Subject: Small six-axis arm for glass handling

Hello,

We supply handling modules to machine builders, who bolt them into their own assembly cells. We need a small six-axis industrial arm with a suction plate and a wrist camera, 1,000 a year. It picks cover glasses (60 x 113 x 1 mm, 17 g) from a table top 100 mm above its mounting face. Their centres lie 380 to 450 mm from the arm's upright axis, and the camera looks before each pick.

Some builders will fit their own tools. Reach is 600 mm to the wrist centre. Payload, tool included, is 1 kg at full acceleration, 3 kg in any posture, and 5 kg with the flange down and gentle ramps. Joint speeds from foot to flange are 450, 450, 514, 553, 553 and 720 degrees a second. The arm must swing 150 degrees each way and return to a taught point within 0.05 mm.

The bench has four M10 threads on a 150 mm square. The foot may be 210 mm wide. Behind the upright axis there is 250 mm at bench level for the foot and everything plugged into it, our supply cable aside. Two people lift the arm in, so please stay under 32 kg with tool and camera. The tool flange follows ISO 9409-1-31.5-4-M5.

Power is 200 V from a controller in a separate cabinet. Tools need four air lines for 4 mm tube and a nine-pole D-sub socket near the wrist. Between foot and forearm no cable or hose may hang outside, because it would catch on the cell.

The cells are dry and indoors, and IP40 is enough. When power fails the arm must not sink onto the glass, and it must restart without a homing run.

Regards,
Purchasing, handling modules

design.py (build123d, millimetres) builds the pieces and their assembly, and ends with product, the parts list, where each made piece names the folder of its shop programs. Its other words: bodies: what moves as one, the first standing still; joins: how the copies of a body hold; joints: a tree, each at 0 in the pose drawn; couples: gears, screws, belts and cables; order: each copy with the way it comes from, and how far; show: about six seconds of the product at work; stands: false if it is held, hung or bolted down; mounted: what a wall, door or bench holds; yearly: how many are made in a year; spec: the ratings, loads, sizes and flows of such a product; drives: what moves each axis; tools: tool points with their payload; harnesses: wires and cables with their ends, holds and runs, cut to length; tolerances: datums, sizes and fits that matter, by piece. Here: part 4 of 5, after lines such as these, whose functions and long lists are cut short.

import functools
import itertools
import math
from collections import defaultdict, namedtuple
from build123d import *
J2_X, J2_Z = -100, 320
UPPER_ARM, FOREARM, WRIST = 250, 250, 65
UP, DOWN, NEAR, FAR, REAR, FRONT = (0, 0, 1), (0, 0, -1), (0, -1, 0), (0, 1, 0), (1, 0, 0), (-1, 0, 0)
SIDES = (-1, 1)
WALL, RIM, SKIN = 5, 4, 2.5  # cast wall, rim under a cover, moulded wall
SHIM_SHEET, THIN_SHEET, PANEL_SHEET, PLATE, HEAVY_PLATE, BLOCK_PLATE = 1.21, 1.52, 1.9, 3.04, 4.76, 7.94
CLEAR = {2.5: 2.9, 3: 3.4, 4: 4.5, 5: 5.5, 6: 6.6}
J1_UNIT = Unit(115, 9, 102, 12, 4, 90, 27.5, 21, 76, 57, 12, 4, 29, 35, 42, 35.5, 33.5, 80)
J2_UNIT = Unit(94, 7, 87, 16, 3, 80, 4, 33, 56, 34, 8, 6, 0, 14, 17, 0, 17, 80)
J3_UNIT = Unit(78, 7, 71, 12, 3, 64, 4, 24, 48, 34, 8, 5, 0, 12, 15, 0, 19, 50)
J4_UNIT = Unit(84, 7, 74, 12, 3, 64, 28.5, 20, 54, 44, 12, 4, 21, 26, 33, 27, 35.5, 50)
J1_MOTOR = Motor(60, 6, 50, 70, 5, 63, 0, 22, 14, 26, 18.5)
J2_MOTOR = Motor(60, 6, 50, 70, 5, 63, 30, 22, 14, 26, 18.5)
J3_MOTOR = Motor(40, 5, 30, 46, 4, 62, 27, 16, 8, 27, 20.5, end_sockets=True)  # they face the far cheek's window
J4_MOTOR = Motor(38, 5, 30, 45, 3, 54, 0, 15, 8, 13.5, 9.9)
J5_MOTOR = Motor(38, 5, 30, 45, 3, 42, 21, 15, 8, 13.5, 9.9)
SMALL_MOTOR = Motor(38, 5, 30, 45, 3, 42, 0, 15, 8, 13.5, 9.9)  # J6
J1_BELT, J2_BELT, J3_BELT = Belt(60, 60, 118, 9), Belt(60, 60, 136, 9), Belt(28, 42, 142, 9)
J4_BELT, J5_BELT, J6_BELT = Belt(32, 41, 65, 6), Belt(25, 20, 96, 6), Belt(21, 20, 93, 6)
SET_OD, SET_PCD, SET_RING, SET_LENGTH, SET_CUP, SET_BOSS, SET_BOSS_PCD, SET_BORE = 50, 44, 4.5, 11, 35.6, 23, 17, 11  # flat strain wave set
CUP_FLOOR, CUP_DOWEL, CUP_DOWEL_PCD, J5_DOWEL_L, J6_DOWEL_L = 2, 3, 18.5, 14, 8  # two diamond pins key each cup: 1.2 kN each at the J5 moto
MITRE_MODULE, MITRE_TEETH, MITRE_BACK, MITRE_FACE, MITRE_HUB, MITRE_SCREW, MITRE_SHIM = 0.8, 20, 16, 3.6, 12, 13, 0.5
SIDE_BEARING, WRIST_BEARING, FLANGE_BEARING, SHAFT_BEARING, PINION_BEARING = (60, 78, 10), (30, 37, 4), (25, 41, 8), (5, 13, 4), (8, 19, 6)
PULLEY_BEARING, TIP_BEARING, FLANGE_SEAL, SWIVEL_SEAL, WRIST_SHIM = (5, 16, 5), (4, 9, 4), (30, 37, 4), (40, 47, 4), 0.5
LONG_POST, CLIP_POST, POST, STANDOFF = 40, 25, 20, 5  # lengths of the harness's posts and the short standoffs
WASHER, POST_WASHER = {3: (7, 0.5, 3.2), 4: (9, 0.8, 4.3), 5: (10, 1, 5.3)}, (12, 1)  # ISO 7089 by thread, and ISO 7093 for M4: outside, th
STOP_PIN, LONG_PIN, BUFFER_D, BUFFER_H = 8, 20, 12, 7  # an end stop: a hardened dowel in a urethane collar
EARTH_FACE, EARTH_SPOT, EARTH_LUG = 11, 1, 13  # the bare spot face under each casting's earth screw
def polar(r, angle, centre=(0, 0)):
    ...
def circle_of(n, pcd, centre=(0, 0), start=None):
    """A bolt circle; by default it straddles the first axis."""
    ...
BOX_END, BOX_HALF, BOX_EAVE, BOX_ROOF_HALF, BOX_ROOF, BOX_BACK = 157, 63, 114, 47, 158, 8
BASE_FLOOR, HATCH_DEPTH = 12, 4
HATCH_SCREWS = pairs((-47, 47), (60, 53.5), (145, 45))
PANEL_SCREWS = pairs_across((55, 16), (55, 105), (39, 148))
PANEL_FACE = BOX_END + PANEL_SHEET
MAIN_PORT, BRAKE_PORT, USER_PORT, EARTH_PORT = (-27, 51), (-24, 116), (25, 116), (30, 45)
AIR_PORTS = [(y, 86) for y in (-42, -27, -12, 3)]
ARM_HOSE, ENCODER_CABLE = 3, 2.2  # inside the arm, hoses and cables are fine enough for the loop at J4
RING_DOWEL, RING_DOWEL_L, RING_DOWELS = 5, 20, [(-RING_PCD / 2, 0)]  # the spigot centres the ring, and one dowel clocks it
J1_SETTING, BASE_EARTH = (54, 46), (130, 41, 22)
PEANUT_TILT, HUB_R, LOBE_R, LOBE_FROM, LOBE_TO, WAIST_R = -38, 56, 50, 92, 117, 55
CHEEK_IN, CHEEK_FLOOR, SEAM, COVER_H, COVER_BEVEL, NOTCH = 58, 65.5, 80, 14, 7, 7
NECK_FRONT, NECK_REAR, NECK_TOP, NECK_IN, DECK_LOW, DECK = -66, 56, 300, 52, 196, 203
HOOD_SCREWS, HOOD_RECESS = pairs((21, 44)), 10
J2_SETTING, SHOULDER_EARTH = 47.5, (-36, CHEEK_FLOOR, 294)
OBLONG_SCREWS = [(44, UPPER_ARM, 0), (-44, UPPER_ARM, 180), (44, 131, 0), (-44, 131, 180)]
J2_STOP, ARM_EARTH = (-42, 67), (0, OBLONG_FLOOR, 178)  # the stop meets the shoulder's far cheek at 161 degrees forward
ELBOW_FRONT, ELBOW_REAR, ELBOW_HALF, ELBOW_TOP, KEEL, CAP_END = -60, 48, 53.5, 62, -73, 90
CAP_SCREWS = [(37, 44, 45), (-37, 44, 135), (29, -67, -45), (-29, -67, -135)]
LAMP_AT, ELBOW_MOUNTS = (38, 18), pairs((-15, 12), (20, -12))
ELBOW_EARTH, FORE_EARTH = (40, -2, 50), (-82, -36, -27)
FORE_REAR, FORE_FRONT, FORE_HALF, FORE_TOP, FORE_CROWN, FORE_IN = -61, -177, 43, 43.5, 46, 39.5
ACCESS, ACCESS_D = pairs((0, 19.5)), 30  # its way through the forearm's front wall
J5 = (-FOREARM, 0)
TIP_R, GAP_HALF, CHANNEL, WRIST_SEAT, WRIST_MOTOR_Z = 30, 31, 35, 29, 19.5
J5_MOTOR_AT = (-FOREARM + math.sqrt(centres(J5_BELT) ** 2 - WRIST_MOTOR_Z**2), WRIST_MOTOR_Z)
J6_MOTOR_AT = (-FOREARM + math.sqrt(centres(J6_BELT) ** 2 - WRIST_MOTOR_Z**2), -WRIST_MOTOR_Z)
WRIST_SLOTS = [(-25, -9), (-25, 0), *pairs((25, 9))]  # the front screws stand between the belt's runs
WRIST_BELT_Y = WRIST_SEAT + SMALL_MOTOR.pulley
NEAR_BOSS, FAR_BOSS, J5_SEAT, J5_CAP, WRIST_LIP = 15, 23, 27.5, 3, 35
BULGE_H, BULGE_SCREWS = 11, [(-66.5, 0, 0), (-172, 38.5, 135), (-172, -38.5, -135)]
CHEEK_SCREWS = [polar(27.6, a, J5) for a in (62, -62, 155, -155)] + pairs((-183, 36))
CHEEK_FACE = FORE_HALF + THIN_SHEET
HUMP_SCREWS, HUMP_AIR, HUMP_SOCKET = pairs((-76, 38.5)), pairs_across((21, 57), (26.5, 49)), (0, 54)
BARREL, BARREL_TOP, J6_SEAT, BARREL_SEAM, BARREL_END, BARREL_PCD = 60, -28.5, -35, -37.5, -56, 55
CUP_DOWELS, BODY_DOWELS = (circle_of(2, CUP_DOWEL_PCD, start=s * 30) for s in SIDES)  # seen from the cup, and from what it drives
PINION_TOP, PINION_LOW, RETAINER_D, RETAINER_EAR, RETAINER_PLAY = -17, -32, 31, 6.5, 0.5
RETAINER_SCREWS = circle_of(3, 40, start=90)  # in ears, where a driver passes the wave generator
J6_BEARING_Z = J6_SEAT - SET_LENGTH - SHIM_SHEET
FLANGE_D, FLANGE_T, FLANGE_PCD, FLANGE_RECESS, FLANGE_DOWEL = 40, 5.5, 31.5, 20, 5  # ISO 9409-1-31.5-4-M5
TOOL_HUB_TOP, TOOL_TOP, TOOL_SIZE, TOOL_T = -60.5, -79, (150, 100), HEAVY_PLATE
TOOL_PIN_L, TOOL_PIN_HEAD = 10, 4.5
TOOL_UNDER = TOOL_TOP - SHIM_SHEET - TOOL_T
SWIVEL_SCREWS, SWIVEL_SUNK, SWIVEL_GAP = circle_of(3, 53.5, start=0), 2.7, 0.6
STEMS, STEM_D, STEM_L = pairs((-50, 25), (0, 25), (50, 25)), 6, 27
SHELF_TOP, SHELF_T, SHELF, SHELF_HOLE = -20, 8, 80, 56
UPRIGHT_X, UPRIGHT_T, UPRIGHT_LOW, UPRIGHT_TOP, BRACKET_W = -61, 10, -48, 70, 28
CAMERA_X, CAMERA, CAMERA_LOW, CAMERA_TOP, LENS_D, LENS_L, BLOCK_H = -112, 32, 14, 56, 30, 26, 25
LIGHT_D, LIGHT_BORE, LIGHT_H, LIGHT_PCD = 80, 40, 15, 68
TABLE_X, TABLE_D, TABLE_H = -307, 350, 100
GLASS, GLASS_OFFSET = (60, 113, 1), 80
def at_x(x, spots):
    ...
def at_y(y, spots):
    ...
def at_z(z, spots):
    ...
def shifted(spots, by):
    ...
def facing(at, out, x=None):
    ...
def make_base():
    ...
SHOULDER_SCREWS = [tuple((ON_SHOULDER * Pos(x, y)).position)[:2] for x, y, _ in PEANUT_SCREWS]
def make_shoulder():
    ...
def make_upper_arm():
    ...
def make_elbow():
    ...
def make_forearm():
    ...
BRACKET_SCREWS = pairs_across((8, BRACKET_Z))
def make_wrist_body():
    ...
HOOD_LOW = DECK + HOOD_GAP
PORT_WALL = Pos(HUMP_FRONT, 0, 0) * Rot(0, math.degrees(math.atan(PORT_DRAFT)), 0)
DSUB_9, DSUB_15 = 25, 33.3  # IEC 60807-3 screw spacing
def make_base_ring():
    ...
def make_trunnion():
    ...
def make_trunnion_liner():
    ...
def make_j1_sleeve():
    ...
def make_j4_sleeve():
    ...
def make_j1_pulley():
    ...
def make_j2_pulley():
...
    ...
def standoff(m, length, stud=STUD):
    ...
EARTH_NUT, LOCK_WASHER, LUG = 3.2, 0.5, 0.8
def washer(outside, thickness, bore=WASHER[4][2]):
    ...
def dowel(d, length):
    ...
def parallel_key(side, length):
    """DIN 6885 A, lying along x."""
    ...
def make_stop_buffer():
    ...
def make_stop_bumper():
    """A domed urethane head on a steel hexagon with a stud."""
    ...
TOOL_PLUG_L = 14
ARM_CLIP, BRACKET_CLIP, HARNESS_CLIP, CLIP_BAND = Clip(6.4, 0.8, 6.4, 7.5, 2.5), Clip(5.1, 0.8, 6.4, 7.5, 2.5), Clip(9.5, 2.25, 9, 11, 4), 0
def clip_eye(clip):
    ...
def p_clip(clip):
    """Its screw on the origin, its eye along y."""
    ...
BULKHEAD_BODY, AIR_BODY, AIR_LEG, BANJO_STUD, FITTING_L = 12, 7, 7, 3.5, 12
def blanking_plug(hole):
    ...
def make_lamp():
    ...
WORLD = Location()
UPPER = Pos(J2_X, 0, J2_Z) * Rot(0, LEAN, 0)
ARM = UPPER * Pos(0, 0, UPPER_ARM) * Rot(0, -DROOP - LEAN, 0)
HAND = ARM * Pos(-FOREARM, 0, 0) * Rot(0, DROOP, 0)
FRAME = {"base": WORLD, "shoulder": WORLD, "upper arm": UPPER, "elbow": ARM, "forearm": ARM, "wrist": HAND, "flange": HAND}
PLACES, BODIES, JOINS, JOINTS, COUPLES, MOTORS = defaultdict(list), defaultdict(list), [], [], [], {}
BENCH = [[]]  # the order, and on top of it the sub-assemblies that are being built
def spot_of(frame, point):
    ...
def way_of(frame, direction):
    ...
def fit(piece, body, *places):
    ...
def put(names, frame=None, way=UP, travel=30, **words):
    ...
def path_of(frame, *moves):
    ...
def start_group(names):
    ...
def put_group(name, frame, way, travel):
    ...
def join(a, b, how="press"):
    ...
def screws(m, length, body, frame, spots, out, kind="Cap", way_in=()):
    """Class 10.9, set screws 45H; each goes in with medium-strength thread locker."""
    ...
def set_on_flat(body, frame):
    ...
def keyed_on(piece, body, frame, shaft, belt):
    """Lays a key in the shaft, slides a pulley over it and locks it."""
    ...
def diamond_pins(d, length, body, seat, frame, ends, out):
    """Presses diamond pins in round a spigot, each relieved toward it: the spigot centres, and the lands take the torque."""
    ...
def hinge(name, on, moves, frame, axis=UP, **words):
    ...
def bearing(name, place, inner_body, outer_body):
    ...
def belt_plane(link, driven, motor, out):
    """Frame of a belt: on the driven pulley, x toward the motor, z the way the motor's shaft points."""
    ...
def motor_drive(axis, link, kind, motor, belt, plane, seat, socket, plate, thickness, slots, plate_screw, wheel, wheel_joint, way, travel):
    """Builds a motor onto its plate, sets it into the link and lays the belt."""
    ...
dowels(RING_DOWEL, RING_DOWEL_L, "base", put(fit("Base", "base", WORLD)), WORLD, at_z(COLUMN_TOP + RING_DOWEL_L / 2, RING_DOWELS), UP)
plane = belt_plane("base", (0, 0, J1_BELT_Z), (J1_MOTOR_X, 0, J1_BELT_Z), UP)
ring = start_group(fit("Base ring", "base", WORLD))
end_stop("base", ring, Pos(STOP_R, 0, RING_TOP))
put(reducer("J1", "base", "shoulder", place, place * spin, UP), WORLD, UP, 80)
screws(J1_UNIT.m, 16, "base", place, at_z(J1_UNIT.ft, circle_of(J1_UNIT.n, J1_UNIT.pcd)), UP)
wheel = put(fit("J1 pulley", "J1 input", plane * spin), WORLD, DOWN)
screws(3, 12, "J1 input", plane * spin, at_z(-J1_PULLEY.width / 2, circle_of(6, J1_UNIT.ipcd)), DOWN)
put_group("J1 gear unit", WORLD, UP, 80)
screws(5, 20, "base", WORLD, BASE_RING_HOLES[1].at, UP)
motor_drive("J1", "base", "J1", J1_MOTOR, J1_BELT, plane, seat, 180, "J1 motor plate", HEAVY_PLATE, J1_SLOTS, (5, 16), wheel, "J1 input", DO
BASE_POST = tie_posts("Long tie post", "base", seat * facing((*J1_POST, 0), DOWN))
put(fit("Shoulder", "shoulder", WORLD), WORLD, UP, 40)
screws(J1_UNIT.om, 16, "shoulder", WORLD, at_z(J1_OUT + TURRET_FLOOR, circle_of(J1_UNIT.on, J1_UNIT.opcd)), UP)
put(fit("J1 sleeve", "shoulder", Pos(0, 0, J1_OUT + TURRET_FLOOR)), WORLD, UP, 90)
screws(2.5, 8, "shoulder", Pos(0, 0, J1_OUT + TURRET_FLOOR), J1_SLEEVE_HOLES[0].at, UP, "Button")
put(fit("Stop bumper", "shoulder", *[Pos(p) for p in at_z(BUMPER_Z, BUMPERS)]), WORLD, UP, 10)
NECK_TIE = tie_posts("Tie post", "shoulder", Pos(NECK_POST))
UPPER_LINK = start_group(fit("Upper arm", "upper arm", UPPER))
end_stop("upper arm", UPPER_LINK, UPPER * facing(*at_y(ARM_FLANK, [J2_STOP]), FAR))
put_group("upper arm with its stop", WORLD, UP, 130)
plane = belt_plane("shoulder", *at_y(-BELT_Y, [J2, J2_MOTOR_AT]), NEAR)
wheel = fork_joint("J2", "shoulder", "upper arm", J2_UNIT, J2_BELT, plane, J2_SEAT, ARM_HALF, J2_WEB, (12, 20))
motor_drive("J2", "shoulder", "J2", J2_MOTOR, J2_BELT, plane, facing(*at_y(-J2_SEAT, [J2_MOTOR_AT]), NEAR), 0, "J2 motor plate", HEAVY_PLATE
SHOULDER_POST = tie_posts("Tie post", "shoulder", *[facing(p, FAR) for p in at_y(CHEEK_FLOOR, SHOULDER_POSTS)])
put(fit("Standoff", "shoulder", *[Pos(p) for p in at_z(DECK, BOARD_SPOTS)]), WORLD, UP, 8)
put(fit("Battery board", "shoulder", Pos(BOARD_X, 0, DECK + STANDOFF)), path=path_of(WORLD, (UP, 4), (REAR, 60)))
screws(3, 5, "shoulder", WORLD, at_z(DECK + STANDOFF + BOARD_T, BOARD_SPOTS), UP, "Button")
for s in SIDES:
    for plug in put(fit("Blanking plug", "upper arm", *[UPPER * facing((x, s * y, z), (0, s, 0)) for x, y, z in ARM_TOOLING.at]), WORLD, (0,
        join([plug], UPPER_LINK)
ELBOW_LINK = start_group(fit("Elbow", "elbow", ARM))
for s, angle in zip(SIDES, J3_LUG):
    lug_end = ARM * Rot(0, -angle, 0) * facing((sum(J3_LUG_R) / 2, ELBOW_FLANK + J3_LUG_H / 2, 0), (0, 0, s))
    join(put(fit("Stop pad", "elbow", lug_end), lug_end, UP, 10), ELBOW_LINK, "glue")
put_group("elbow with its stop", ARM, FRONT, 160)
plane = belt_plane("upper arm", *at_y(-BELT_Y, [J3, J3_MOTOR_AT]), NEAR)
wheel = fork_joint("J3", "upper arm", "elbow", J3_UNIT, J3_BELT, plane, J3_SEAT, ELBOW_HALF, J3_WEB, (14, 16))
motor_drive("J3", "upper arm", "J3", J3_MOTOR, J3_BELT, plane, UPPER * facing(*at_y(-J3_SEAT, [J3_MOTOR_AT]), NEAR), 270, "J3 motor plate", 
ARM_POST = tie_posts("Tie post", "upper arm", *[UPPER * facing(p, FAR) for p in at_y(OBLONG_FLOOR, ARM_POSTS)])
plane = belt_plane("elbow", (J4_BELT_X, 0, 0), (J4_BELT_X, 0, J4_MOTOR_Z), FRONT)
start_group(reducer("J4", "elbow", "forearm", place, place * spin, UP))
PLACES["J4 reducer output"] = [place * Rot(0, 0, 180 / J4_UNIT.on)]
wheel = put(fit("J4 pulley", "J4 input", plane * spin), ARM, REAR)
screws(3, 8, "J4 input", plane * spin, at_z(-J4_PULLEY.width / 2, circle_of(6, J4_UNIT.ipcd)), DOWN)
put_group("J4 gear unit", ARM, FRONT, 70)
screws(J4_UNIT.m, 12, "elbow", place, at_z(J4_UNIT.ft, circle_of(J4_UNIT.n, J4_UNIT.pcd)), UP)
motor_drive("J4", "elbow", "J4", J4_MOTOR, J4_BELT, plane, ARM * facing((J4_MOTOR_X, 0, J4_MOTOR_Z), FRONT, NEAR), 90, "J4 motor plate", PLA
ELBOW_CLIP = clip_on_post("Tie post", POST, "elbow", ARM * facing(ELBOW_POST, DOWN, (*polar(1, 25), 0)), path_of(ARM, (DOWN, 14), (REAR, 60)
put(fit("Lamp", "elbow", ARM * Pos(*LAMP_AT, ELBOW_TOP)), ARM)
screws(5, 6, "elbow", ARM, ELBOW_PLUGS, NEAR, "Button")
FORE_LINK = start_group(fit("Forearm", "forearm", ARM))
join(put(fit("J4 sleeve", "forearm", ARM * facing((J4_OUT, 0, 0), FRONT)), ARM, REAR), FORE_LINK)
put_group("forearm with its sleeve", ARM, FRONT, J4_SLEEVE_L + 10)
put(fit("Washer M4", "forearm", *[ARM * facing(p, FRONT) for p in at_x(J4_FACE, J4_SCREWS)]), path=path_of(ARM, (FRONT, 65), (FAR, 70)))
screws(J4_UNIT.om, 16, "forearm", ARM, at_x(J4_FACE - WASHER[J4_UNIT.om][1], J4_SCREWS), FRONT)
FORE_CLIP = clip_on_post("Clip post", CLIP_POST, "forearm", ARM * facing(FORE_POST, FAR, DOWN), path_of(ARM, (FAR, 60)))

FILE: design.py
for plug in put(fit("Access plug", "forearm", *[ARM * facing(p, FRONT) for p in at_x(FORE_FRONT - 2, ACCESS)]), ARM, FRONT, 10):
    join([plug], FORE_LINK)

# ---- wrist and J6
J6_PLANE = belt_plane("forearm", *at_y(WRIST_BELT_Y, [J5, J6_MOTOR_AT]), FAR)
J6_WHEEL = J6_PLANE * Rot(0, 0, belt_phases(J6_BELT)[0])
CROSS = J6_WHEEL * Pos(0, 0, -WRIST_BELT_Y)
flat_x, _, flat_z = way_of(HAND.inverse() * CROSS, REAR)
PINION = HAND * Rot(0, 0, math.degrees(math.atan2(-flat_z, flat_x)) - 180 / MITRE_TEETH)
gear_set = HAND * facing((0, 0, J6_SEAT), DOWN)
shaft = start_group(fit("Pinion shaft", "J6 input", PINION))
rings = [bearing("Pinion bearing", HAND * Pos(0, 0, z), "J6 input", "wrist") for z in PINION_BEARINGS]
for (inner, outer), way in zip(rings, (UP, DOWN)):
    join(put(inner + outer, HAND, way), shaft)
put(fit("Pinion retainer", "wrist", HAND * Pos(0, 0, PINION_LOW - SHIM_SHEET)), HAND, DOWN)
generator = put(fit("J6 wave generator", "J6 input", PINION * facing((0, 0, J6_SEAT), DOWN)), HAND, DOWN)
join(generator, shaft)  # pressed with the shaft's end on the anvil; the flat drives
PINION_GEAR = put(fit("Mitre gear", "J6 input", PINION * Rot(180, 0, 0)), HAND, UP)
set_on_flat("J6 input", PINION * Pos(0, 0, -MITRE_SCREW))
BENCH[0].append({"group": "pinion", "steps": BENCH.pop()})
flange = start_group(fit("Tool flange", "flange", HAND))
diamond_pins(CUP_DOWEL, J6_DOWEL_L, "flange", flange, gear_set, at_z(SET_LENGTH - CUP_FLOOR, CUP_DOWELS), DOWN)
join(put(fit("Flange collar", "flange", HAND), HAND, UP), flange, "glue")  # the retaining compound also keeps the grease in
BENCH[0].append({"group": "flange with its collar", "steps": BENCH.pop()})
housing = start_group(fit("J6 housing", "wrist", HAND))
inner, outer = bearing("Flange bearing", HAND * Pos(0, 0, J6_LIP), "flange", "wrist")
put(inner + outer, HAND, UP)
join(put(fit("Flange seal", "wrist", HAND * Pos(0, 0, J6_NOSE)), HAND, DOWN), housing)
put(["@flange with its collar"], HAND, DOWN)
join(flange, inner)
put(fit("J6 clamp washer", "flange", HAND * Pos(0, 0, J6_BEARING_Z)), HAND, UP)
cup = put(fit("J6 flexspline", "flange", gear_set), HAND, UP)
screws(3, 8, "flange", gear_set, at_z(SET_LENGTH - CUP_FLOOR, circle_of(6, SET_BOSS_PCD, start=0)), DOWN)
BENCH[0].append({"group": "flange unit", "steps": BENCH.pop()})
start_group(fit("Wrist body", "wrist", HAND))
put(["@pinion"], HAND, DOWN, 40)
screws(2.5, 5, "wrist", HAND, at_z(PINION_LOW - SHIM_SHEET, RETAINER_SCREWS), DOWN, "Button")
put(fit("J6 circular spline", "wrist", gear_set), HAND, DOWN)
screws(3, 10, "wrist", gear_set, at_z(SET_RING, circle_of(6, SET_PCD, start=0)), UP)
put(fit("J6 spacer", "wrist", HAND), HAND, DOWN)
put(["@flange unit"], HAND, DOWN)
screws(2.5, 25, "wrist", HAND, J6_HOUSING_HOLES[0].at, DOWN)  # done up crosswise while the input turns, so that the cup centres on its mesh
put_group("wrist unit", HAND, DOWN, 80)
hinge("J6 input", "wrist", "J6 input", gear_set)
COUPLES.append({"follows": "J6 input", "drive": "J6", "ratio": -50, "between": generator + cup, "unit": True})

# ---- J5 hub and gear set, through the near cheek
plane = belt_plane("forearm", *at_y(-WRIST_BELT_Y, [J5, J5_MOTOR_AT]), NEAR)
on_wrist, on_fork = HAND * facing((0, -J5_FACE, 0), FAR), ARM * facing((-FOREARM, -J5_FACE, 0), FAR)
wheel_place = plane * Rot(0, 0, belt_phases(J5_BELT)[0])
spun = wheel_place * Pos(0, 0, J5_FACE - WRIST_BELT_Y) * Rot(180, 0, 0)
hub = start_group(fit("J5 hub", "wrist", on_wrist))
diamond_pins(CUP_DOWEL, J5_DOWEL_L, "wrist", hub, on_wrist, at_z(SET_LENGTH - CUP_FLOOR, CUP_DOWELS), DOWN)
inner, outer = bearing("Wrist bearing", on_wrist * Pos(0, 0, SET_LENGTH + 1), "wrist", "forearm")
join(put(inner + outer, on_wrist), hub)
tip, outer = bearing("Tip bearing", on_wrist * Pos(0, 0, J5_TIP), "J5 input", "wrist")
join(put(outer + tip, on_wrist, DOWN), hub, "glue")  # retaining compound
put_group("J5 hub unit", HAND, NEAR, 40)
cup = put(fit("J5 flexspline", "wrist", on_wrist), HAND, NEAR)
screws(3, 14, "wrist", on_wrist, at_z(SET_LENGTH - CUP_FLOOR, circle_of(6, SET_BOSS_PCD, start=0)), DOWN)
put(fit("J5 circular spline", "forearm", on_fork), HAND, NEAR)
shaft = start_group(fit("J5 shaft", "J5 input", spun))
generator = put(fit("J5 wave generator", "J5 input", spun), HAND, FAR)
join(generator, shaft)  # pressed flush with the shaft's step
put(fit("Generator shim", "J5 input", spun * Pos(0, 0, J5_CAP_END)), HAND, NEAR)  # the inner ring stops on it, so that the outer ring and the cap stay clear of the generator
inner, outer = bearing("Pulley bearing", on_fork * Pos(0, 0, J5_CAP_LIP), "J5 input", "forearm")
join(put(inner + outer, HAND, NEAR), shaft)
put_group("J5 input unit", HAND, NEAR, 40)  # its tip slides into the small bearing
join(put(fit("J5 bearing cap", "forearm", on_fork), HAND, NEAR), outer, "glue")
screws(3, 12, "forearm", on_fork, at_z(-J5_CAP, circle_of(6, SET_PCD, start=0)), DOWN)  # done up crosswise while the input turns, so that the ring centres on its mesh
wheel = keyed_on("Wrist pulley", "J5 input", wheel_place, SPINDLE, J5_BELT)
hinge("J5 input", "forearm", "J5 input", on_fork)
COUPLES.append({"follows": "J5 input", "drive": "J5", "ratio": -80, "between": generator + cup, "unit": True})
motor_drive("J5", "forearm", "J5", J5_MOTOR, J5_BELT, plane, ARM * facing(*at_y(-WRIST_SEAT, [J5_MOTOR_AT]), NEAR), 0, "Wrist motor plate", PLATE, WRIST_SLOTS, (3, 10), wheel, "J5 input", UP, 100)

# ---- J6 cross shaft, through the far cheek
on_wrist = HAND * facing((0, 0, 0), FAR)
shaft = start_group(fit("Cross shaft", "J6 cross shaft", CROSS))
inner, outer = bearing("Shaft bearing", on_wrist * Pos(0, 0, CROSS_BEARINGS[0]), "J6 cross shaft", "wrist")
join(put(inner + outer, HAND, NEAR), shaft)
hub = put(fit("Cross hub", "wrist", on_wrist), HAND, FAR)
inner, outer = bearing("Pulley bearing", on_wrist * Pos(0, 0, CROSS_BEARINGS[1]), "J6 cross shaft", "wrist")
join(put(inner + outer, HAND, FAR), shaft)
put(fit("Mitre shim", "J6 cross shaft", CROSS * Pos(0, 0, MITRE_BACK)), HAND, NEAR)  # takes the gear's thrust, and is picked to set the backlash
gear = put(fit("Mitre gear", "J6 cross shaft", CROSS), HAND, NEAR)
set_on_flat("J6 cross shaft", CROSS * Pos(0, 0, MITRE_SCREW))
put(fit("Wrist shim", "wrist", on_wrist * Pos(0, 0, CROSS_OUT - 2)), HAND, NEAR)  # picked to the measured fork and wrist, for 0.01 to 0.02 of preload on the pair
inner, outer = bearing("Wrist bearing", on_wrist * Pos(0, 0, FAR_BOSS + 1), "wrist", "forearm")
join(put(inner + outer, HAND, NEAR), hub)
put_group("cross shaft unit", HAND, FAR, 45)
screws(2.5, 12, "wrist", on_wrist, CROSS_HUB_HOLES[0].at, UP)
wheel = keyed_on("Wrist pulley", "J6 cross shaft", J6_WHEEL, SPINDLE, J6_BELT)
hinge("J6 cross shaft", "wrist", "J6 cross shaft", J6_WHEEL)
COUPLES.append({"follows": "J6 cross shaft", "drive": "J6 input", "ratio": -1, "between": gear + PINION_GEAR})
# The J6 belt turns the cross shaft from the forearm, so J5's angle adds to the shaft's, and the controller makes up for it
motor_drive("J6", "forearm", "Small", SMALL_MOTOR, J6_BELT, J6_PLANE, ARM * facing(*at_y(WRIST_SEAT, [J6_MOTOR_AT]), FAR), 0, "Wrist motor plate", PLATE, WRIST_SLOTS, (3, 10), wheel, "J6 cross shaft", UP, 80)

LAST_BEFORE_HARNESS = BENCH[0][-1]["put"]

# ---- connector panel
PANEL = Plane.YZ.offset(BOX_END).location
start_group(fit("Connector panel", "base", PANEL))
put(fit("Main connector", "base", PANEL * Pos(*MAIN_PORT, PANEL_SHEET)), PANEL)
put(fit("Main connector nut", "base", PANEL * Pos(*MAIN_PORT)), PANEL, DOWN)
put(fit("Brake socket", "base", PANEL * Pos(*BRAKE_PORT, PANEL_SHEET)) + fit("User socket", "base", PANEL * Pos(*USER_PORT, PANEL_SHEET)), PANEL)
put(fit("Jack screw", "base", *[PANEL * Pos(p) * Pos(0, 0, 0.8) for p in PANEL_HOLES[0].at]), PANEL)
put(fit("Air bulkhead", "base", *[PANEL * Pos(*p) for p in AIR_PORTS]), PANEL, DOWN)
put(fit("Bulkhead nut", "base", *[PANEL * Pos(*p, PANEL_SHEET) for p in AIR_PORTS]), PANEL)
EARTH = PANEL * facing((*EARTH_PORT, 0), DOWN)
put(fit("Earth stud", "base", PANEL * Pos(*EARTH_PORT, PANEL_SHEET)), PANEL)
put(fit("Earth lock washer", "base", EARTH), EARTH)
for height in (LOCK_WASHER, LOCK_WASHER + EARTH_NUT + LUG):
    put(fit("Earth nut", "base", EARTH * Pos(0, 0, height)), EARTH)
put_group("panel unit", WORLD, REAR, 40)
screws(4, 10, "base", WORLD, at_x(PANEL_FACE, PANEL_SCREWS), REAR)
put(fit("Brake plug", "base", PANEL * Pos(*BRAKE_PORT, PANEL_SHEET)), PANEL)

# ---- an earth screw on each casting
EARTHS = {}
for link, at, out, lead in (("base", BASE_EARTH, DOWN, NEAR), ("shoulder", SHOULDER_EARTH, FAR, (0.8, 0, -0.6)), ("upper arm", ARM_EARTH, FAR, DOWN), ("elbow", ELBOW_EARTH, REAR, DOWN), ("forearm", FORE_EARTH, NEAR, FRONT)):
    seat = FRAME[link] * facing(at, out, lead) * Pos(0, 0, -EARTH_SPOT)
    put(fit("Earth lock washer", link, seat), seat, UP, 10)
    EARTHS[link] = put(fit("Earth screw", link, seat * Pos(0, 0, LOCK_WASHER + LUG)), seat, UP, 10)[0], seat


def on_port_face(at):
    return ARM * Pos(0, 0, FORE_TOP) * PORT_WALL * facing((0, at[0], at[1] - FORE_TOP), FRONT, NEAR)


def behind_port_block(at):
    """An elbow's place: its barb points down, and a little inward."""
    return on_port_face(at) * Pos(0, 0, -SKIN - BLOCK_PLATE) * Rot(0, 0, math.copysign(12, at[0]))


# ---- port hood and covers
CLIPPED = at_y(CHEEK_FACE, [CHEEK_SCREWS[-1], CHEEK_SCREWS[0]])  # these two also hold the tool's cables
start_group(fit("Port block", "forearm", on_port_face((0, FORE_TOP)) * Pos(0, 0, -SKIN - BLOCK_PLATE)))
put(fit("Air elbow", "forearm", *map(behind_port_block, HUMP_AIR)), on_port_face(HUMP_SOCKET), DOWN)
BENCH[0].append({"group": "port block unit", "steps": BENCH.pop()})
start_group(fit("Port hood", "forearm", ARM * Pos(0, 0, FORE_TOP)))
put(["@port block unit"], path=path_of(ARM, (REAR, 1), (DOWN, 30)))
put(fit("User socket", "forearm", on_port_face(HUMP_SOCKET)), on_port_face(HUMP_SOCKET))
put(fit("Jack screw", "forearm", *[on_port_face(p) * Pos(0, 0, 0.8) for p in circle_of(2, DSUB_9, HUMP_SOCKET, 0)]), on_port_face(HUMP_SOCKET))
put(fit("Air fitting", "forearm", *[on_port_face(p) * Pos(0, 0, -SKIN) for p in HUMP_AIR]), on_port_face(HUMP_SOCKET))
put_group("user ports", ARM, UP, 40)
screws(3, 6, "forearm", ARM, at_z(FORE_TOP + SKIN, HUMP_SCREWS), UP, "Button")
put(fit("Bottom plate", "base", Pos(0, 0, HATCH_DEPTH - THIN_SHEET)), WORLD, DOWN)
screws(4, 8, "base", WORLD, at_z(HATCH_DEPTH - THIN_SHEET, HATCH_SCREWS), DOWN, "Button")
put(fit("Shoulder hood", "shoulder", Pos(0, 0, HOOD_LOW)), path=path_of(WORLD, (UP, 10), ((0.8, 0, 0.6), 120)))
screws(3, 8, "shoulder", WORLD, at_z(NECK_TOP, HOOD_SCREWS), UP, "Button")
put(fit("Elbow cap", "elbow", ARM * Plane.YZ.offset(ELBOW_REAR).location), ARM, REAR, 50)
screws(3, 8, "elbow", ARM, at_x(ELBOW_REAR + SKIN, CAP_SCREWS), REAR, "Button")

for s in SIDES:
    out, (tilt_x, tilt_z) = (0, s, 0), polar(1, PEANUT_TILT)
    put(fit("Shoulder cover", "shoulder", facing((J2_X, s * SEAM, J2_Z), out, (tilt_x, 0, tilt_z))), WORLD, out)
    screws(3, 8, "shoulder", WORLD, at_y(s * (SEAM + SKIN), SHOULDER_SCREWS), out, "Button")
    put(fit("Arm cover", "upper arm", UPPER * facing((0, s * SEAM, 0), out, (-s, 0, 0))), WORLD, out)
    screws(3, 8, "upper arm", UPPER, at_y(s * (SEAM + SKIN), OBLONG_SCREWS), out, "Button")
    put(fit("Forearm cover", "forearm", ARM * facing((0, s * FORE_HALF, 0), out)), path=path_of(ARM, (FRONT, 32), (out, 30)))
    screws(3, 8, "forearm", ARM, at_y(s * (FORE_HALF + SKIN), BULGE_SCREWS), out, "Button")
    put(fit("Cheek plate", "forearm", ARM * facing((0, s * FORE_HALF, 0), out)), WORLD, out)
    screws(2.5, 6, "forearm", ARM, [p for p in at_y(s * CHEEK_FACE, CHEEK_SCREWS) if p not in CLIPPED], out, "Button")
FORE_CLIPS = [ARM * facing(p, FAR, way) for p, way in zip(CLIPPED, (UP, DOWN))]
put(fit("Cable clip", "forearm", *FORE_CLIPS), ARM, FAR)
screws(2.5, 8, "forearm", ARM * Pos(0, 2 * CLIP_BAND, 0), CLIPPED, FAR, "Button")

# ---- suction tool, camera and table
plate = start_group(fit("Suction plate", "flange", HAND * Pos(0, 0, TOOL_UNDER)))
stems = put(fit("Suction stem", "flange", *[HAND * Pos(p) for p in at_z(TOOL_UNDER, STEMS)]), HAND, DOWN)
cups = put(fit("Suction cup", "flange", *[HAND * Pos(p) for p in at_z(TOOL_UNDER - STEM_L, STEMS)]), HAND, DOWN)
for stem, cup in zip(stems, cups):
    join([stem], plate)
    join([cup], [stem], "snap")
join(put(fit("Suction lid", "flange", HAND * Pos(0, 0, TOOL_TOP - SHIM_SHEET)), HAND), plate, "glue")
BENCH[0].append({"group": "suction tool", "steps": BENCH.pop()})
collar, port = start_group(fit("Swivel collar", "wrist", HAND)), HAND * facing((0, PORT_FACE, VACUUM_Z), FAR)
put(fit("Vacuum fitting", "wrist", port), port)
for name, z, way in zip(("Lower swivel seal", "Upper swivel seal"), SWIVEL_LAND, (DOWN, UP)):
    join(put(fit(name, "wrist", HAND * facing((0, 0, z), way)), HAND, way), collar)  # greased, its lip toward the air
hub = put(fit("Tool hub", "flange", HAND), HAND)
diamond_pins(FLANGE_DOWEL, TOOL_PIN_L, "flange", hub, HAND, [(FLANGE_PCD / 2, 0, TOOL_PIN_HEAD - WRIST)], UP)
put(fit("Face seal", "flange", HAND * Pos(0, 0, TOOL_TOP + GLAND_DEPTH / 2)), HAND, DOWN)
put_group("tool hub unit", HAND, DOWN, 30)
screws(2.5, 25, "wrist", HAND, at_z(SWIVEL_LOW + SWIVEL_SUNK, SWIVEL_SCREWS), DOWN)
put(["@suction tool"], HAND, DOWN)
screws(5, 25, "flange", HAND, at_z(TOOL_UNDER, circle_of(4, FLANGE_PCD)), DOWN)
put(fit("Bracket arm", "wrist", HAND), HAND, FRONT)
put(fit("Bracket upright", "wrist", HAND), HAND, FRONT)
screws(4, 45, "wrist", HAND, at_x(UPRIGHT_FRONT + 5, BRACKET_SCREWS), FRONT)
start_group(fit("Light shelf", "wrist", HAND))
put(fit("Ring light", "wrist", HAND), HAND, DOWN)
screws(3, 10, "wrist", HAND, at_z(SHELF_TOP - 3, LIGHT_SCREWS), UP)
put_group("light unit", HAND, FRONT, 30)
screws(4, 20, "wrist", HAND, at_x(UPRIGHT_X, SHELF_SCREWS), REAR)
put(fit("Camera block", "wrist", HAND), HAND, FRONT)
start_group(fit("Camera", "wrist", HAND))
put(fit("Lens", "wrist", HAND * Pos(CAMERA_X, 0, CAMERA_LOW)), HAND, DOWN)
put_group("camera unit", HAND, FRONT, 60)
screws(3, 40, "wrist", HAND, at_x(UPRIGHT_X, BLOCK_SCREWS), REAR)
WRIST_CLIP = HAND * facing(CLIP_SCREW, FAR, DOWN)
put(fit("Small cable clip", "wrist", WRIST_CLIP), HAND, FAR)
screws(2.5, 8, "wrist", HAND * Pos(0, 2 * CLIP_BAND, 0), [CLIP_SCREW], FAR, "Button")
put(fit("Tool plug", "forearm", on_port_face(HUMP_SOCKET)), on_port_face(HUMP_SOCKET), UP, 15)
CELL = put(fit("Table", "base", Pos(TABLE_X, 0, 0)), WORLD)
for glass in put(fit("Workpiece", "base", *[Pos(TABLE_X + s * GLASS_OFFSET, 0, TABLE_H) for s in SIDES]), WORLD):
    join([glass], CELL, "rests")


# ================================================================ harness
# Amplifiers with their overload trips, brake outputs, contactor and stop circuit are in the controller's cabinet; every rail enters by the main connector.
#   200 V three-phase, one amplifier each: J1 and J2 2.5 A (7.5 peak, AWG22), J3 1.6 A (4.8 peak, AWG24), J4 0.9 A, J5 and J6 0.6 A (2.7 and 1.8 peak, AWG26)
#   24 V, 1 A: the brakes of J2, J3 and J5, looped through the brake socket, where a release box replaces the bridging plug; the lamp
#   5 V, 0.6 A: six encoders, each on a screened cable of two twisted pairs to its amplifier's serial input; each screen has a contact in every plug
#   3.6 V, 0.2 mA: from the battery board to each encoder
#   Earth: a contact and a wire of its own for each motor, each casting up to the forearm, and the panel
#   For the user's tool: six wires, a screened pair and four air hoses from the panel to the port hood
#   Of these, 1 and 2 take 12 V, 0.2 A to the camera, 3 and 4 24 V, 0.2 A to the ring light, 8 and 9 the video and 7 its screen; hose 4 is the vacuum
#   The cell's fused supplies, its ejector and its vacuum valve stand outside, at the panel
#   The stop button brakes every axis by its motor and then opens the contactor ahead of the amplifiers; the brakes close by their springs
# The arm's harness is made and tested on a board, and threaded from the base, hoses last. Panel, lamp and port hood have leads of their own and plug on.
HARNESSES = []


def harness(name, after):
    HARNESSES.append({"name": name, "after": after, "ends": {}, "holds": {}, "runs": [], "wires": [], "cables": []})
    return HARNESSES[-1]


def wire_end(loom, name, on, by, frame, at, out, row=None, **words):
    loom["ends"][name] = {**({"on": on} if on else {}), "by": by, "at": spot_of(frame, at), "out": way_of(frame, out), **({"row": way_of(frame, row)} if row else {}), **words}


def plug_pair(loom, name, link, after, by, at, out, row, **words):
    """Joins a sub-assembly's leads, which leave along out, to the arm's harness."""
    for half, other, way in ((loom, ARM_LOOM, 1), (ARM_LOOM, loom, -1)):
        wire_end(half, name, None, by, FRAME[link], at, Vector(out) * way, row, mates=f"{other['name']}.{name}", body=link, after=after, **words)


def earth_ring(loom, link):
    name, (screw, seat) = f"{link} earth", EARTHS[link]
    wire_end(loom, name, screw, "ring M4", seat, (0, 0, LOCK_WASHER), REAR, UP, after=screw)
    return f"{name}.1"


def tie(loom, name, post, frame, at, way):
    loom["holds"][name] = {**({"tie": post} if post else {}), "at": spot_of(frame, at), "along": way_of(frame, way)}


def clipped(loom, name, copy, place, clip):
    loom["holds"][name] = {"by": copy, "at": spot_of(place, clip_eye(clip)), "along": way_of(place, FAR)}


def led(frame, *points):
    return [spot_of(frame, p) for p in points]


def braided(*via):
    return {"via": list(via), "cover": "braid"}


def through(pair, net, source, target, *size):
    """A wire from the panel to the next free contact of a plug pair, and its continuation in the arm."""
    contact = f"{pair}.{next(free_pins[pair])}"
    PANEL_LOOM["wires"].append([net, source, contact, *size])
    ARM_LOOM["wires"].append([net, contact, target, *size])


def screened(loom, d, source, target, cores, first, second):
    loom["cables"].append({"kind": f"{len(cores) - 1}x0.08 screened twisted pair robot cable", "d": d, "from": source, "to": target, "cores": [[net, str(a), str(b), colour, 0.1] for (net, colour), a, b in zip(cores, first, second)]})


# The main connector's rows: contacts, pitch, height. The earthed row parts the motor phases from the low voltages.
MAIN_ROWS = {"P": [(6, 3.2, 10.4), (6, 3.2, 7.2), (6, 3.2, 4)], "E": [(12, 2.1, 0)], "S": [(11, 2.1, -3.2), (10, 2.1, -5.3), (9, 2.1, -7.4), (8, 2.1, -9.5)]}
MAIN_PINS = {
    f"{group}{k}": spot_of(PANEL, (*spot, PANEL_SHEET - 9))
    for group, rows in MAIN_ROWS.items()
    for k, spot in enumerate(shifted([(pitch * (n - (count - 1) / 2), y) for count, pitch, y in rows for n in range(count)], MAIN_PORT), 1)
}
free_pins = defaultdict(lambda: itertools.count(1))


def main_pin(group):
    return f"{group}{next(free_pins[group])}"


LAMP_LOOM, ARM_LOOM, PANEL_LOOM, HOOD_LOOM = harness("Lamp", "Lamp-1"), harness("Arm", LAST_BEFORE_HARNESS[0]), harness("Panel", "Earth nut-2"), harness("Hood", "User socket-2")
wire_end(PANEL_LOOM, "main", "Main connector-1", "lead", PANEL, (*MAIN_PORT, PANEL_SHEET - 9), DOWN, pins=MAIN_PINS)
wire_end(PANEL_LOOM, "release", "Brake socket-1", "solder", PANEL, (*BRAKE_PORT, PANEL_SHEET - 6), DOWN, REAR, pitch=1.39)
wire_end(PANEL_LOOM, "user", "User socket-1", "solder", PANEL, (*USER_PORT, PANEL_SHEET - 6), DOWN, REAR, pitch=1.39)
wire_end(PANEL_LOOM, "earth", "Earth stud-1", "ring M4", EARTH, (0, 0, LOCK_WASHER + EARTH_NUT), FRONT, UP)
wire_end(HOOD_LOOM, "tool", "User socket-2", "solder", on_port_face(HUMP_SOCKET), (0, 0, -6), DOWN, REAR, pitch=1.39)
wire_end(LAMP_LOOM, "lamp", "Lamp-1", "lead", ARM, (*LAMP_AT, ELBOW_TOP - 9), DOWN)
# The four pairs lie just inside the rear opening. Their tails draw out through it, and are plugged with the panel held well off.
plug_pair(PANEL_LOOM, "power", "base", "@panel unit", "Micro-Fit 2x12", (126, 12, 58), FAR, UP, amps=8.5)
plug_pair(PANEL_LOOM, "brakes", "base", "@panel unit", "Micro-Fit 2x6", (130, 14, 102), FAR, UP)
plug_pair(PANEL_LOOM, "encoders", "base", "@panel unit", "DF11 2x15", (131, 4, 20), FAR, REAR)
plug_pair(PANEL_LOOM, "user in", "base", "@panel unit", "DF11 2x5", (127, -14, 124), FAR, UP)
plug_pair(HOOD_LOOM, "user out", "forearm", "@user ports", "PicoBlade 9", (-94, -4, 28), REAR, FAR)
plug_pair(LAMP_LOOM, "pilot", "elbow", LAST_BEFORE_HARNESS[0], "PicoBlade 2", (36, -6, 36), FAR, REAR)
for k, (axis, (motor, case, stator, _, encoder)) in enumerate(MOTORS.items(), 1):
    gauge, amps = {J1_MOTOR: ("AWG22", 2.5), J2_MOTOR: ("AWG22", 2.5), J3_MOTOR: ("AWG24", 1.6), J4_MOTOR: ("AWG26", 0.9)}.get(motor, ("AWG26", 0.6))
    wire_end(ARM_LOOM, f"m{k}", encoder if motor.end_sockets else stator, "Micro-Fit 2x3", case, *power_socket(motor), FAR, amps=8.5, keyed="numbered sleeve and branch length")
    wire_end(ARM_LOOM, f"e{k}", encoder, "JST GH 7", case, *encoder_socket(motor), FAR, keyed="numbered sleeve and branch length")
    for pin, (phase, colour) in enumerate((("U", "red"), ("V", "white"), ("W", "black")), 1):
        through("power", f"{axis}_{phase}", f"main.{main_pin('P')}", f"m{k}.{pin}", f"{gauge} PTFE flex {colour}", amps)
    through("power", "PE", f"main.{main_pin('E')}", f"m{k}.4", f"{gauge} PTFE flex green-yellow")
    for pin, pole, colour in ((5, "P", "yellow"), (6, "N", "blue")) if motor.brake else ():
        PANEL_LOOM["wires"].append([f"{axis}_BRAKE_{pole}", f"main.{main_pin('S')}", f"release.{next(free_pins['release'])}", f"AWG26 PTFE flex {colour}", 0.3])
        through("brakes", f"{axis}_BRAKE_{pole}", f"release.{next(free_pins['release'])}", f"m{k}.{pin}", f"AWG26 PTFE flex {colour}", 0.3)
    cores = [(f"{axis}_{net}", colour) for net, colour in (("5V", "red"), ("0V", "black"), ("SD_P", "blue"), ("SD_N", "white"), ("SCREEN", "screen"))]
    contacts = [next(free_pins["encoders"]) for _ in cores]
    screened(PANEL_LOOM, ENCODER_CABLE, "main", "encoders", cores, [main_pin("S") for _ in cores], contacts)
    screened(ARM_LOOM, ENCODER_CABLE, "encoders", f"e{k}", cores, contacts, (1, 2, 3, 4, 7))
    ARM_LOOM["wires"] += [["VBAT", f"cell.{k}", f"e{k}.5", "AWG28 PTFE flex orange", 0.001], ["GND", f"cell.{k + 6}", f"e{k}.6", "AWG28 PTFE flex brown", 0.001]]
ARM_LOOM["ends"]["cell"] = {"board": "Battery board-1", "ref": "J1"}
for pin, net, colour in ((1, "LAMP_P", "violet"), (2, "LAMP_N", "grey")):
    through("brakes", net, f"main.{main_pin('S')}", f"pilot.{pin}", f"AWG28 PTFE flex {colour}", 0.02)
    LAMP_LOOM["wires"].append([net, f"pilot.{pin}", f"lamp.{pin}", f"AWG28 PTFE flex {colour}", 0.02])
PANEL_LOOM["wires"] += [["PE", f"main.{main_pin('E')}", ring, "AWG18 PTFE flex green-yellow"] for ring in ("earth.1", earth_ring(PANEL_LOOM, "base"))]
for link in ("shoulder", "upper arm", "elbow", "forearm"):  # the longest, 1.9 m, has 0.06 ohm
    through("brakes", "PE", f"main.{main_pin('E')}", earth_ring(ARM_LOOM, link), "AWG20 PTFE flex green-yellow")
VIDEO, VIDEO_PINS = [("USER_8", "blue"), ("USER_9", "white"), ("USER_7", "screen")], (8, 9, 7)
for loom, source, target in ((PANEL_LOOM, "user", "user in"), (ARM_LOOM, "user in", "user out"), (HOOD_LOOM, "user out", "tool")):
    loom["wires"] += [[f"USER_{k}", f"{source}.{k}", f"{target}.{k}", "AWG28 PTFE flex grey", 0.5] for k in range(1, 7)]
    screened(loom, 2, source, target, VIDEO, VIDEO_PINS, VIDEO_PINS)
for k, (inlet, outlet) in enumerate(zip(AIR_PORTS, HUMP_AIR), 1):
    wire_end(ARM_LOOM, f"in{k}", f"Air bulkhead-{k}", "fitting", PANEL, (*inlet, -BULKHEAD_BODY), DOWN)
    wire_end(ARM_LOOM, f"out{k}", f"Air elbow-{k}", "fitting", behind_port_block(outlet), (0, -AIR_LEG, -AIR_BODY / 2), NEAR)
    ARM_LOOM["cables"].append({"kind": "PU hose 3x2.1", "d": ARM_HOSE, "from": f"in{k}", "to": f"out{k}"})

tie(PANEL_LOOM, "loop", None, WORLD, (142, 8, 100), FAR)
tie(ARM_LOOM, "base", BASE_POST[0], WORLD, (45, -30, 66), FRONT)
tie(ARM_LOOM, "neck", NECK_TIE[0], WORLD, (-4.5, 45.5, 213), FAR)
tie(ARM_LOOM, "cheek", SHOULDER_POST[0], WORLD, (-52, 78, 273.5), (-0.7, 0, 0.7))
tie(ARM_LOOM, "arm", ARM_POST[0], UPPER, (28, 76, 122), (0, 0.2, 1))
tie(ARM_LOOM, "spur", ARM_POST[1], UPPER, (-10.5, 76, 122), (0, -0.2, -1))
clipped(ARM_LOOM, "elbow", *ELBOW_CLIP, HARNESS_CLIP)
clipped(ARM_LOOM, "forearm", *FORE_CLIP, HARNESS_CLIP)
PANEL_LOOM["runs"] += [
    ["main", 100, [138, -10, 60], [141, 26, 60], [134, 36, 59], "power"],
    ["main", 80, [134, -20, 80], "loop", 55, [142, 34, 101], "brakes"],
    ["main", 130, [130, -12, 38], [138, 24, 48], [136, 42, 38], "encoders"],
    ["release", 55, [136, -18, 110], "loop"],
    ["main", 58, "earth"],
    ["main", 150, [128, 0, 38], [112, 34, 34], [112, 30, 12], [122, 14, 12], "base earth"],
    ["user", 48, "user in"],
]
HOOD_LOOM["runs"].append(["user out", 48, "tool"])
LAMP_LOOM["runs"].append(["pilot", 34, "lamp"])
# Over each joint the bundle lies loose and greased, so that each wire and hose takes the twist on its own.
ARM_LOOM["runs"] += [
    ["power", 135, [124, -30, 58], [96, -40, 60], "base"],
    ["brakes", 150, [130, -38, 100], [112, -52, 72], "base"],
    ["encoders", 145, [122, -36, 26], [88, -44, 44], "base"],
    ["user in", 150, [126, -40, 112], [108, -44, 88], "base"],
    *[[f"in{k}", length, [104, -52, 94 - 4 * k], "base"] for k, length in enumerate((144, 146, 148, 150), 1)],  # long enough to plug in with the panel off
    ["base", 70, [24, -18, 54], "m1"],
    ["base", 100, [20, -18, 45], [38, -3, 26], "e1"],
    ["base", 455, [5, -42, 54], [-44, -26, 44], [-44, 24, 44], [-6, 32, 50], [4, 10, 76], [0, 0, 108], [0, 0, 180], [-1, 16, 206], "neck"],  # a coil in the column, and a twist in the J1 sleeve
    ["neck", 90, [6, 64, 226], [26, 58, 244], [32, 44, 250], "e2"],
    ["neck", 120, [10, 58, 226], [34, 36, 238], [40, 4, 248], "m2"],
    ["neck", 105, [10, 58, 226], [32, 34, 232], "cell"],
    ["neck", 105, [2, 72, 240], [-6, 70, 270], "shoulder earth"],
    braided("neck", 100, [-15, 72, 228], "cheek"),
    ["cheek", 330, [-82, 82, 302], *led(UPPER, (0, 52, 0), (2, 8, 4), (18, -8, 40), (28, 22, 72), (31, 58, 88)), "arm"],  # through the J2 trunnion, and a loop in the barrel
    ["arm", 68, *led(UPPER, (8, 78, 144)), "spur"],
    ["spur", 52, *led(UPPER, (-8, 68, 98)), "e3"],
    ["spur", 65, *led(UPPER, (-10, 72, 86)), "m3"],
    ["arm", 62, "upper arm earth"],
    ["arm", 250, *led(UPPER, (4, 83, 222)), *led(ARM, (0, 55, 0)), "elbow"],  # through the J3 trunnion
    ["elbow", 38, "pilot"],
    ["elbow", 40, "elbow earth"],
    ["elbow", 75, *led(ARM, (40, -26, 14), (50, -16, -6)), "m4"],
    ["elbow", 90, *led(ARM, (44, -28, 14), (62, -16, -8)), "e4"],
    ["elbow", 388, *led(ARM, (44, -32, 14), (62, -38, -14), (80, -10, -16), (76, 24, -4), (48, 24, 2), (30, 4, 0), (15, 0, 0), (-65, 0, 0)), "forearm"],  # a loop under the cap, and through the J4 sleeve, which it fills to a third
    ["forearm", 60, *led(ARM, (-106, 16, 10)), "m5"],
    ["forearm", 75, *led(ARM, (-112, 12, 4), (-104, 30, 16)), "e5"],
    ["forearm", 61, *led(ARM, (-106, 12, -14)), "m6"],
    ["forearm", 86, *led(ARM, (-114, 6, -12), (-98, 0, -26)), "e6"],
    ["forearm", 70, *led(ARM, (-112, -14, -14)), "forearm earth"],
    ["forearm", 66, *led(ARM, (-110, -6, 14)), "user out"],
    *[["forearm", 100, *led(ARM, (-112, y / 2.5, z - 52), (-98, y, z - 36)), f"out{k}"] for k, (y, z) in enumerate(HUMP_AIR, 1)],
]

# ---- the tool's two cables and its hose, along the far side of the forearm
TOOL_LOOM = harness("Tool", "Tool plug-1")
wire_end(TOOL_LOOM, "plug", "User socket-2", "D-sub 9", on_port_face(HUMP_SOCKET), (0, 0, TOOL_PLUG_L), UP, REAR, drawn="Tool plug-1")
wire_end(TOOL_LOOM, "camera", "Camera-1", "lead", HAND, (CAMERA_X + 8, CAMERA / 2, CAMERA_LOW + 8), FAR)
wire_end(TOOL_LOOM, "light", "Ring light-1", "lead", HAND, (CAMERA_X, LIGHT_D / 2, SHELF_LOW - LIGHT_H / 2), FAR)
wire_end(TOOL_LOOM, "outlet", "Air fitting-4", "fitting", on_port_face(HUMP_AIR[3]), (0, 0, FITTING_L - SKIN), UP)
wire_end(TOOL_LOOM, "cups", "Vacuum fitting-1", "fitting", HAND, (0, PORT_FACE + 13, VACUUM_Z), FAR)
for hold in (("root", "Cable clip-1", FORE_CLIPS[0], ARM_CLIP), ("tip", "Cable clip-2", FORE_CLIPS[1], ARM_CLIP), ("bracket", "Small cable clip-1", WRIST_CLIP, BRACKET_CLIP)):
    clipped(TOOL_LOOM, *hold)

TOOL_LOOM["runs"] += [
    ["plug", 102, *led(ARM, (-132, 14, 52), (-146, 42, 51), (-165, 51, 46)), "root"],
    ["outlet", 80, *led(ARM, (-135, 42, 49), (-160, 52, 44)), "root"],
    ["root", 62, "tip"],
    ["tip", 105, *led(HAND, (-30, 70, -4)), "bracket"],  # a bow over J5
    ["bracket", 80, *led(HAND, (-98, 40, 4)), "camera"],
    ["bracket", 72, *led(HAND, (-100, 58, -24)), "light"],
    ["tip", 172, *led(HAND, (-16, 66, -12), (-4, 84, -52)), "cups"],
]
TOOL_LOOM["cables"] += [
    {"kind": "4x0.08 screened twisted pair robot cable, white", "d": 2.6, "from": "plug", "to": "camera", "cores": [[f"USER_{k}", str(k), str(pin), colour, 0.2] for pin, (k, colour) in enumerate(((1, "red"), (2, "black"), (8, "blue"), (9, "white"), (7, "screen")), 1)]},
    {"kind": "2x0.14 robot cable, white", "d": 2.6, "from": "plug", "to": "light", "cores": [["USER_3", "3", "1", "brown", 0.2], ["USER_4", "4", "2", "blue", 0.2]]},
    {"kind": "PU hose 4x2.5, white", "d": 4, "from": "outlet", "to": "cups"},
]


def copies(name, piece):
    return [place * piece for place in PLACES[name]]


if __name__ == "__main__":
    assembly = Compound(children=[
        *copies("Base", make_base()),  # Base
        *copies("Base ring", make_base_ring()),  # Base ring
        *copies("J1 reducer output", reducer_output(J1_UNIT)),  # J1 reducer output
        *copies("J1 reducer input", reducer_input(J1_UNIT)),  # J1 reducer input
        *copies("J1 reducer housing", reducer_housing(J1_UNIT)),  # J1 reducer housing
        *copies("Cap screw M4x16", cap_screw(4, 16)),  # Cap screw M4x16
        *copies("J1 pulley", make_j1_pulley()),  # J1 pulley
        *copies("Cap screw M3x12", cap_screw(3, 12)),  # Cap screw M3x12
        *copies("Cap screw M5x20", cap_screw(5, 20)),  # Cap screw M5x20
        *copies("Stop pin", dowel(STOP_PIN, LONG_PIN)),  # Stop pin
        *copies("Stop pad", make_stop_pad()),  # Stop pad
        *copies("Dowel 5x20", dowel(RING_DOWEL, RING_DOWEL_L)),  # Dowel 5x20
        *copies("Stop buffer", make_stop_buffer()),  # Stop buffer
        *copies("Stop bumper", make_stop_bumper()),  # Stop bumper
        *copies("J1 motor stator", motor_stator(J1_MOTOR)),  # J1 motor stator
        *copies("J1 motor encoder", motor_encoder(J1_MOTOR)),  # J1 motor encoder
        *copies("J1 motor rotor", motor_rotor(J1_MOTOR, J1_BELT)),  # J1 motor rotor
        *copies("J1 motor plate", make_j1_motor_plate()),  # J1 motor plate
        *copies("Cap screw M5x12", cap_screw(5, 12)),  # Cap screw M5x12
        *copies("Motor pulley 60T", motor_pulley(J1_BELT, J1_MOTOR.shaft)),  # Motor pulley 60T
        *copies("Set screw M4x8", set_screw(4, 8)),  # Set screw M4x8
        *copies("J1 belt", timing_belt(J1_BELT)),  # J1 belt
        *copies("Long tie post", standoff(4, LONG_POST)),  # Long tie post
        *copies("Shoulder", make_shoulder()),  # Shoulder
        *copies("J1 sleeve", make_j1_sleeve()),  # J1 sleeve
        *copies("Button screw M2.5x8", button_screw(2.5, 8)),  # Button screw M2.5x8
        *copies("Upper arm", make_upper_arm()),  # Upper arm
        *copies("J2 reducer output", reducer_output(J2_UNIT)),  # J2 reducer output
        *copies("J2 reducer input", reducer_input(J2_UNIT)),  # J2 reducer input
        *copies("J2 reducer housing", reducer_housing(J2_UNIT)),  # J2 reducer housing
        *copies("Cap screw M6x20", cap_screw(6, 20)),  # Cap screw M6x20
        *copies("Trunnion", make_trunnion()),  # Trunnion
        *copies("Trunnion liner", make_trunnion_liner()),  # Trunnion liner
        *copies("Side bearing inner ring", inner_ring(*SIDE_BEARING)),  # Side bearing inner ring
        *copies("Side bearing outer ring", outer_ring(*SIDE_BEARING)),  # Side bearing outer ring
        *copies("Cap screw M3x20", cap_screw(3, 20)),  # Cap screw M3x20
        *copies("J2 pulley", make_j2_pulley()),  # J2 pulley
        *copies("J2 motor stator", motor_stator(J2_MOTOR)),  # J2 motor stator
        *copies("J2 motor encoder", motor_encoder(J2_MOTOR)),  # J2 motor encoder
        *copies("J2 motor rotor", motor_rotor(J2_MOTOR, J2_BELT)),  # J2 motor rotor
        *copies("J2 motor brake", motor_brake(J2_MOTOR)),  # J2 motor brake
        *copies("J2 motor plate", make_j2_motor_plate()),  # J2 motor plate
        *copies("Cap screw M4x12", cap_screw(4, 12)),  # Cap screw M4x12
        *copies("J2 belt", timing_belt(J2_BELT)),  # J2 belt
        *copies("Tie post", standoff(4, POST)),  # Tie post
        *copies("Standoff", standoff(3, STANDOFF)),  # Standoff
        *copies("Battery board", make_battery_board()),  # Battery board
        *copies("Button screw M3x5", button_screw(3, 5)),  # Button screw M3x5
        *copies("Blanking plug", blanking_plug(CLEAR[6])),  # Blanking plug
        *copies("Elbow", make_elbow()),  # Elbow
        *copies("J3 reducer output", reducer_output(J3_UNIT)),  # J3 reducer output
        *copies("J3 reducer input", reducer_input(J3_UNIT)),  # J3 reducer input
        *copies("J3 reducer housing", reducer_housing(J3_UNIT)),  # J3 reducer housing
        *copies("Cap screw M3x14", cap_screw(3, 14)),  # Cap screw M3x14
        *copies("Cap screw M5x16", cap_screw(5, 16)),  # Cap screw M5x16
        *copies("J3 pulley", make_j3_pulley()),  # J3 pulley
        *copies("J3 motor stator", motor_stator(J3_MOTOR)),  # J3 motor stator
        *copies("J3 motor encoder", motor_encoder(J3_MOTOR)),  # J3 motor encoder
        *copies("J3 motor rotor", motor_rotor(J3_MOTOR, J3_BELT)),  # J3 motor rotor
        *copies("J3 motor brake", motor_brake(J3_MOTOR)),  # J3 motor brake
        *copies("J3 motor plate", make_j3_motor_plate()),  # J3 motor plate
        *copies("Cap screw M4x10", cap_screw(4, 10)),  # Cap screw M4x10
        *copies("Motor pulley 28T", motor_pulley(J3_BELT, J3_MOTOR.shaft)),  # Motor pulley 28T
        *copies("J3 belt", timing_belt(J3_BELT)),  # J3 belt
        *copies("J4 reducer output", reducer_output(J4_UNIT)),  # J4 reducer output
        *copies("J4 reducer input", reducer_input(J4_UNIT)),  # J4 reducer input
        *copies("J4 reducer housing", reducer_housing(J4_UNIT)),  # J4 reducer housing
        *copies("J4 pulley", make_j4_pulley()),  # J4 pulley
        *copies("Cap screw M3x10", cap_screw(3, 10)),  # Cap screw M3x10
        *copies("J4 motor stator", motor_stator(J4_MOTOR)),  # J4 motor stator
        *copies("J4 motor encoder", motor_encoder(J4_MOTOR)),  # J4 motor encoder
        *copies("J4 motor rotor", motor_rotor(J4_MOTOR, J4_BELT)),  # J4 motor rotor
        *copies("Small motor stator", motor_stator(SMALL_MOTOR)),  # Small motor stator
        *copies("Small motor encoder", motor_encoder(SMALL_MOTOR)),  # Small motor encoder
        *copies("Small motor rotor", motor_rotor(SMALL_MOTOR, J6_BELT)),  # Small motor rotor
        *copies("J4 motor plate", make_j4_motor_plate()),  # J4 motor plate
        *copies("Cap screw M3x8", cap_screw(3, 8)),  # Cap screw M3x8
        *copies("Motor pulley 32T", motor_pulley(J4_BELT, J4_MOTOR.shaft)),  # Motor pulley 32T
        *copies("Set screw M3x4", set_screw(3, 4)),  # Set screw M3x4
        *copies("J4 belt", timing_belt(J4_BELT)),  # J4 belt
        *copies("Lamp", make_lamp()),  # Lamp
        *copies("Button screw M5x6", button_screw(5, 6)),  # Button screw M5x6
        *copies("Forearm", make_forearm()),  # Forearm
        *copies("J4 sleeve", make_j4_sleeve()),  # J4 sleeve
        *copies("Washer M3", washer(*WASHER[3])),  # Washer M3
        *copies("Washer M4", washer(*WASHER[4])),  # Washer M4
        *copies("Washer M5", washer(*WASHER[5])),  # Washer M5
        *copies("Post washer", washer(*POST_WASHER)),  # Post washer
        *copies("Clip post", standoff(4, CLIP_POST)),  # Clip post
        *copies("Harness clip", p_clip(HARNESS_CLIP)),  # Harness clip
        *copies("Access plug", blanking_plug(ACCESS_D)),  # Access plug
        *copies("Pinion shaft", make_pinion_shaft()),  # Pinion shaft
        *copies("Pinion bearing inner ring", inner_ring(*PINION_BEARING)),  # Pinion bearing inner ring
        *copies("Pinion bearing outer ring", outer_ring(*PINION_BEARING)),  # Pinion bearing outer ring
        *copies("Mitre gear", make_mitre_gear()),  # Mitre gear
        *copies("Pinion retainer", make_pinion_retainer()),  # Pinion retainer
        *copies("Button screw M2.5x5", button_screw(2.5, 5)),  # Button screw M2.5x5
        *copies("J6 wave generator", make_wave_generator()),  # J6 wave generator
        *copies("J6 housing", make_j6_housing()),  # J6 housing
        *copies("Flange bearing inner ring", inner_ring(*FLANGE_BEARING)),  # Flange bearing inner ring
        *copies("Flange bearing outer ring", outer_ring(*FLANGE_BEARING)),  # Flange bearing outer ring
        *copies("Flange seal", lip_seal(*FLANGE_SEAL)),  # Flange seal
        *copies("Tool flange", make_tool_flange()),  # Tool flange
        *copies("Flange collar", make_flange_collar()),  # Flange collar
        *copies("J6 clamp washer", make_j6_clamp_washer()),  # J6 clamp washer
        *copies("J6 spacer", make_j6_spacer()),  # J6 spacer
        *copies("J6 flexspline", make_flexspline()),  # J6 flexspline
        *copies("Wrist body", make_wrist_body()),  # Wrist body
        *copies("J6 circular spline", make_circular_spline()),  # J6 circular spline
        *copies("Cap screw M2.5x25", cap_screw(2.5, 25)),  # Cap screw M2.5x25
        *copies("J5 hub", make_j5_hub()),  # J5 hub
        *copies("Wrist bearing inner ring", inner_ring(*WRIST_BEARING)),  # Wrist bearing inner ring
        *copies("Wrist bearing outer ring", outer_ring(*WRIST_BEARING)),  # Wrist bearing outer ring
        *copies("Tip bearing inner ring", inner_ring(*TIP_BEARING)),  # Tip bearing inner ring
        *copies("Tip bearing outer ring", outer_ring(*TIP_BEARING)),  # Tip bearing outer ring
        *copies("J5 flexspline", make_flexspline()),  # J5 flexspline
        *copies("J5 circular spline", make_circular_spline()),  # J5 circular spline
        *copies("J5 shaft", make_j5_shaft()),  # J5 shaft
        *copies("J5 wave generator", make_wave_generator()),  # J5 wave generator
        *copies("Generator shim", make_generator_shim()),  # Generator shim
        *copies("Shaft bearing inner ring", inner_ring(*SHAFT_BEARING)),  # Shaft bearing inner ring
        *copies("Shaft bearing outer ring", outer_ring(*SHAFT_BEARING)),  # Shaft bearing outer ring
        *copies("Pulley bearing inner ring", inner_ring(*PULLEY_BEARING)),  # Pulley bearing inner ring
        *copies("Pulley bearing outer ring", outer_ring(*PULLEY_BEARING)),  # Pulley bearing outer ring
        *copies("J5 bearing cap", make_j5_bearing_cap()),  # J5 bearing cap
        *copies("Wrist pulley", make_wrist_pulley()),  # Wrist pulley
        *copies("Set screw M3x3", set_screw(3, 3)),  # Set screw M3x3
        *copies("Key 2x6", parallel_key(2, 6)),  # Key 2x6
        *copies("Key 2x10", parallel_key(2, 10)),  # Key 2x10
        *copies("Key 4x10", parallel_key(4, 10)),  # Key 4x10
        *copies("Key 5x10", parallel_key(5, 10)),  # Key 5x10
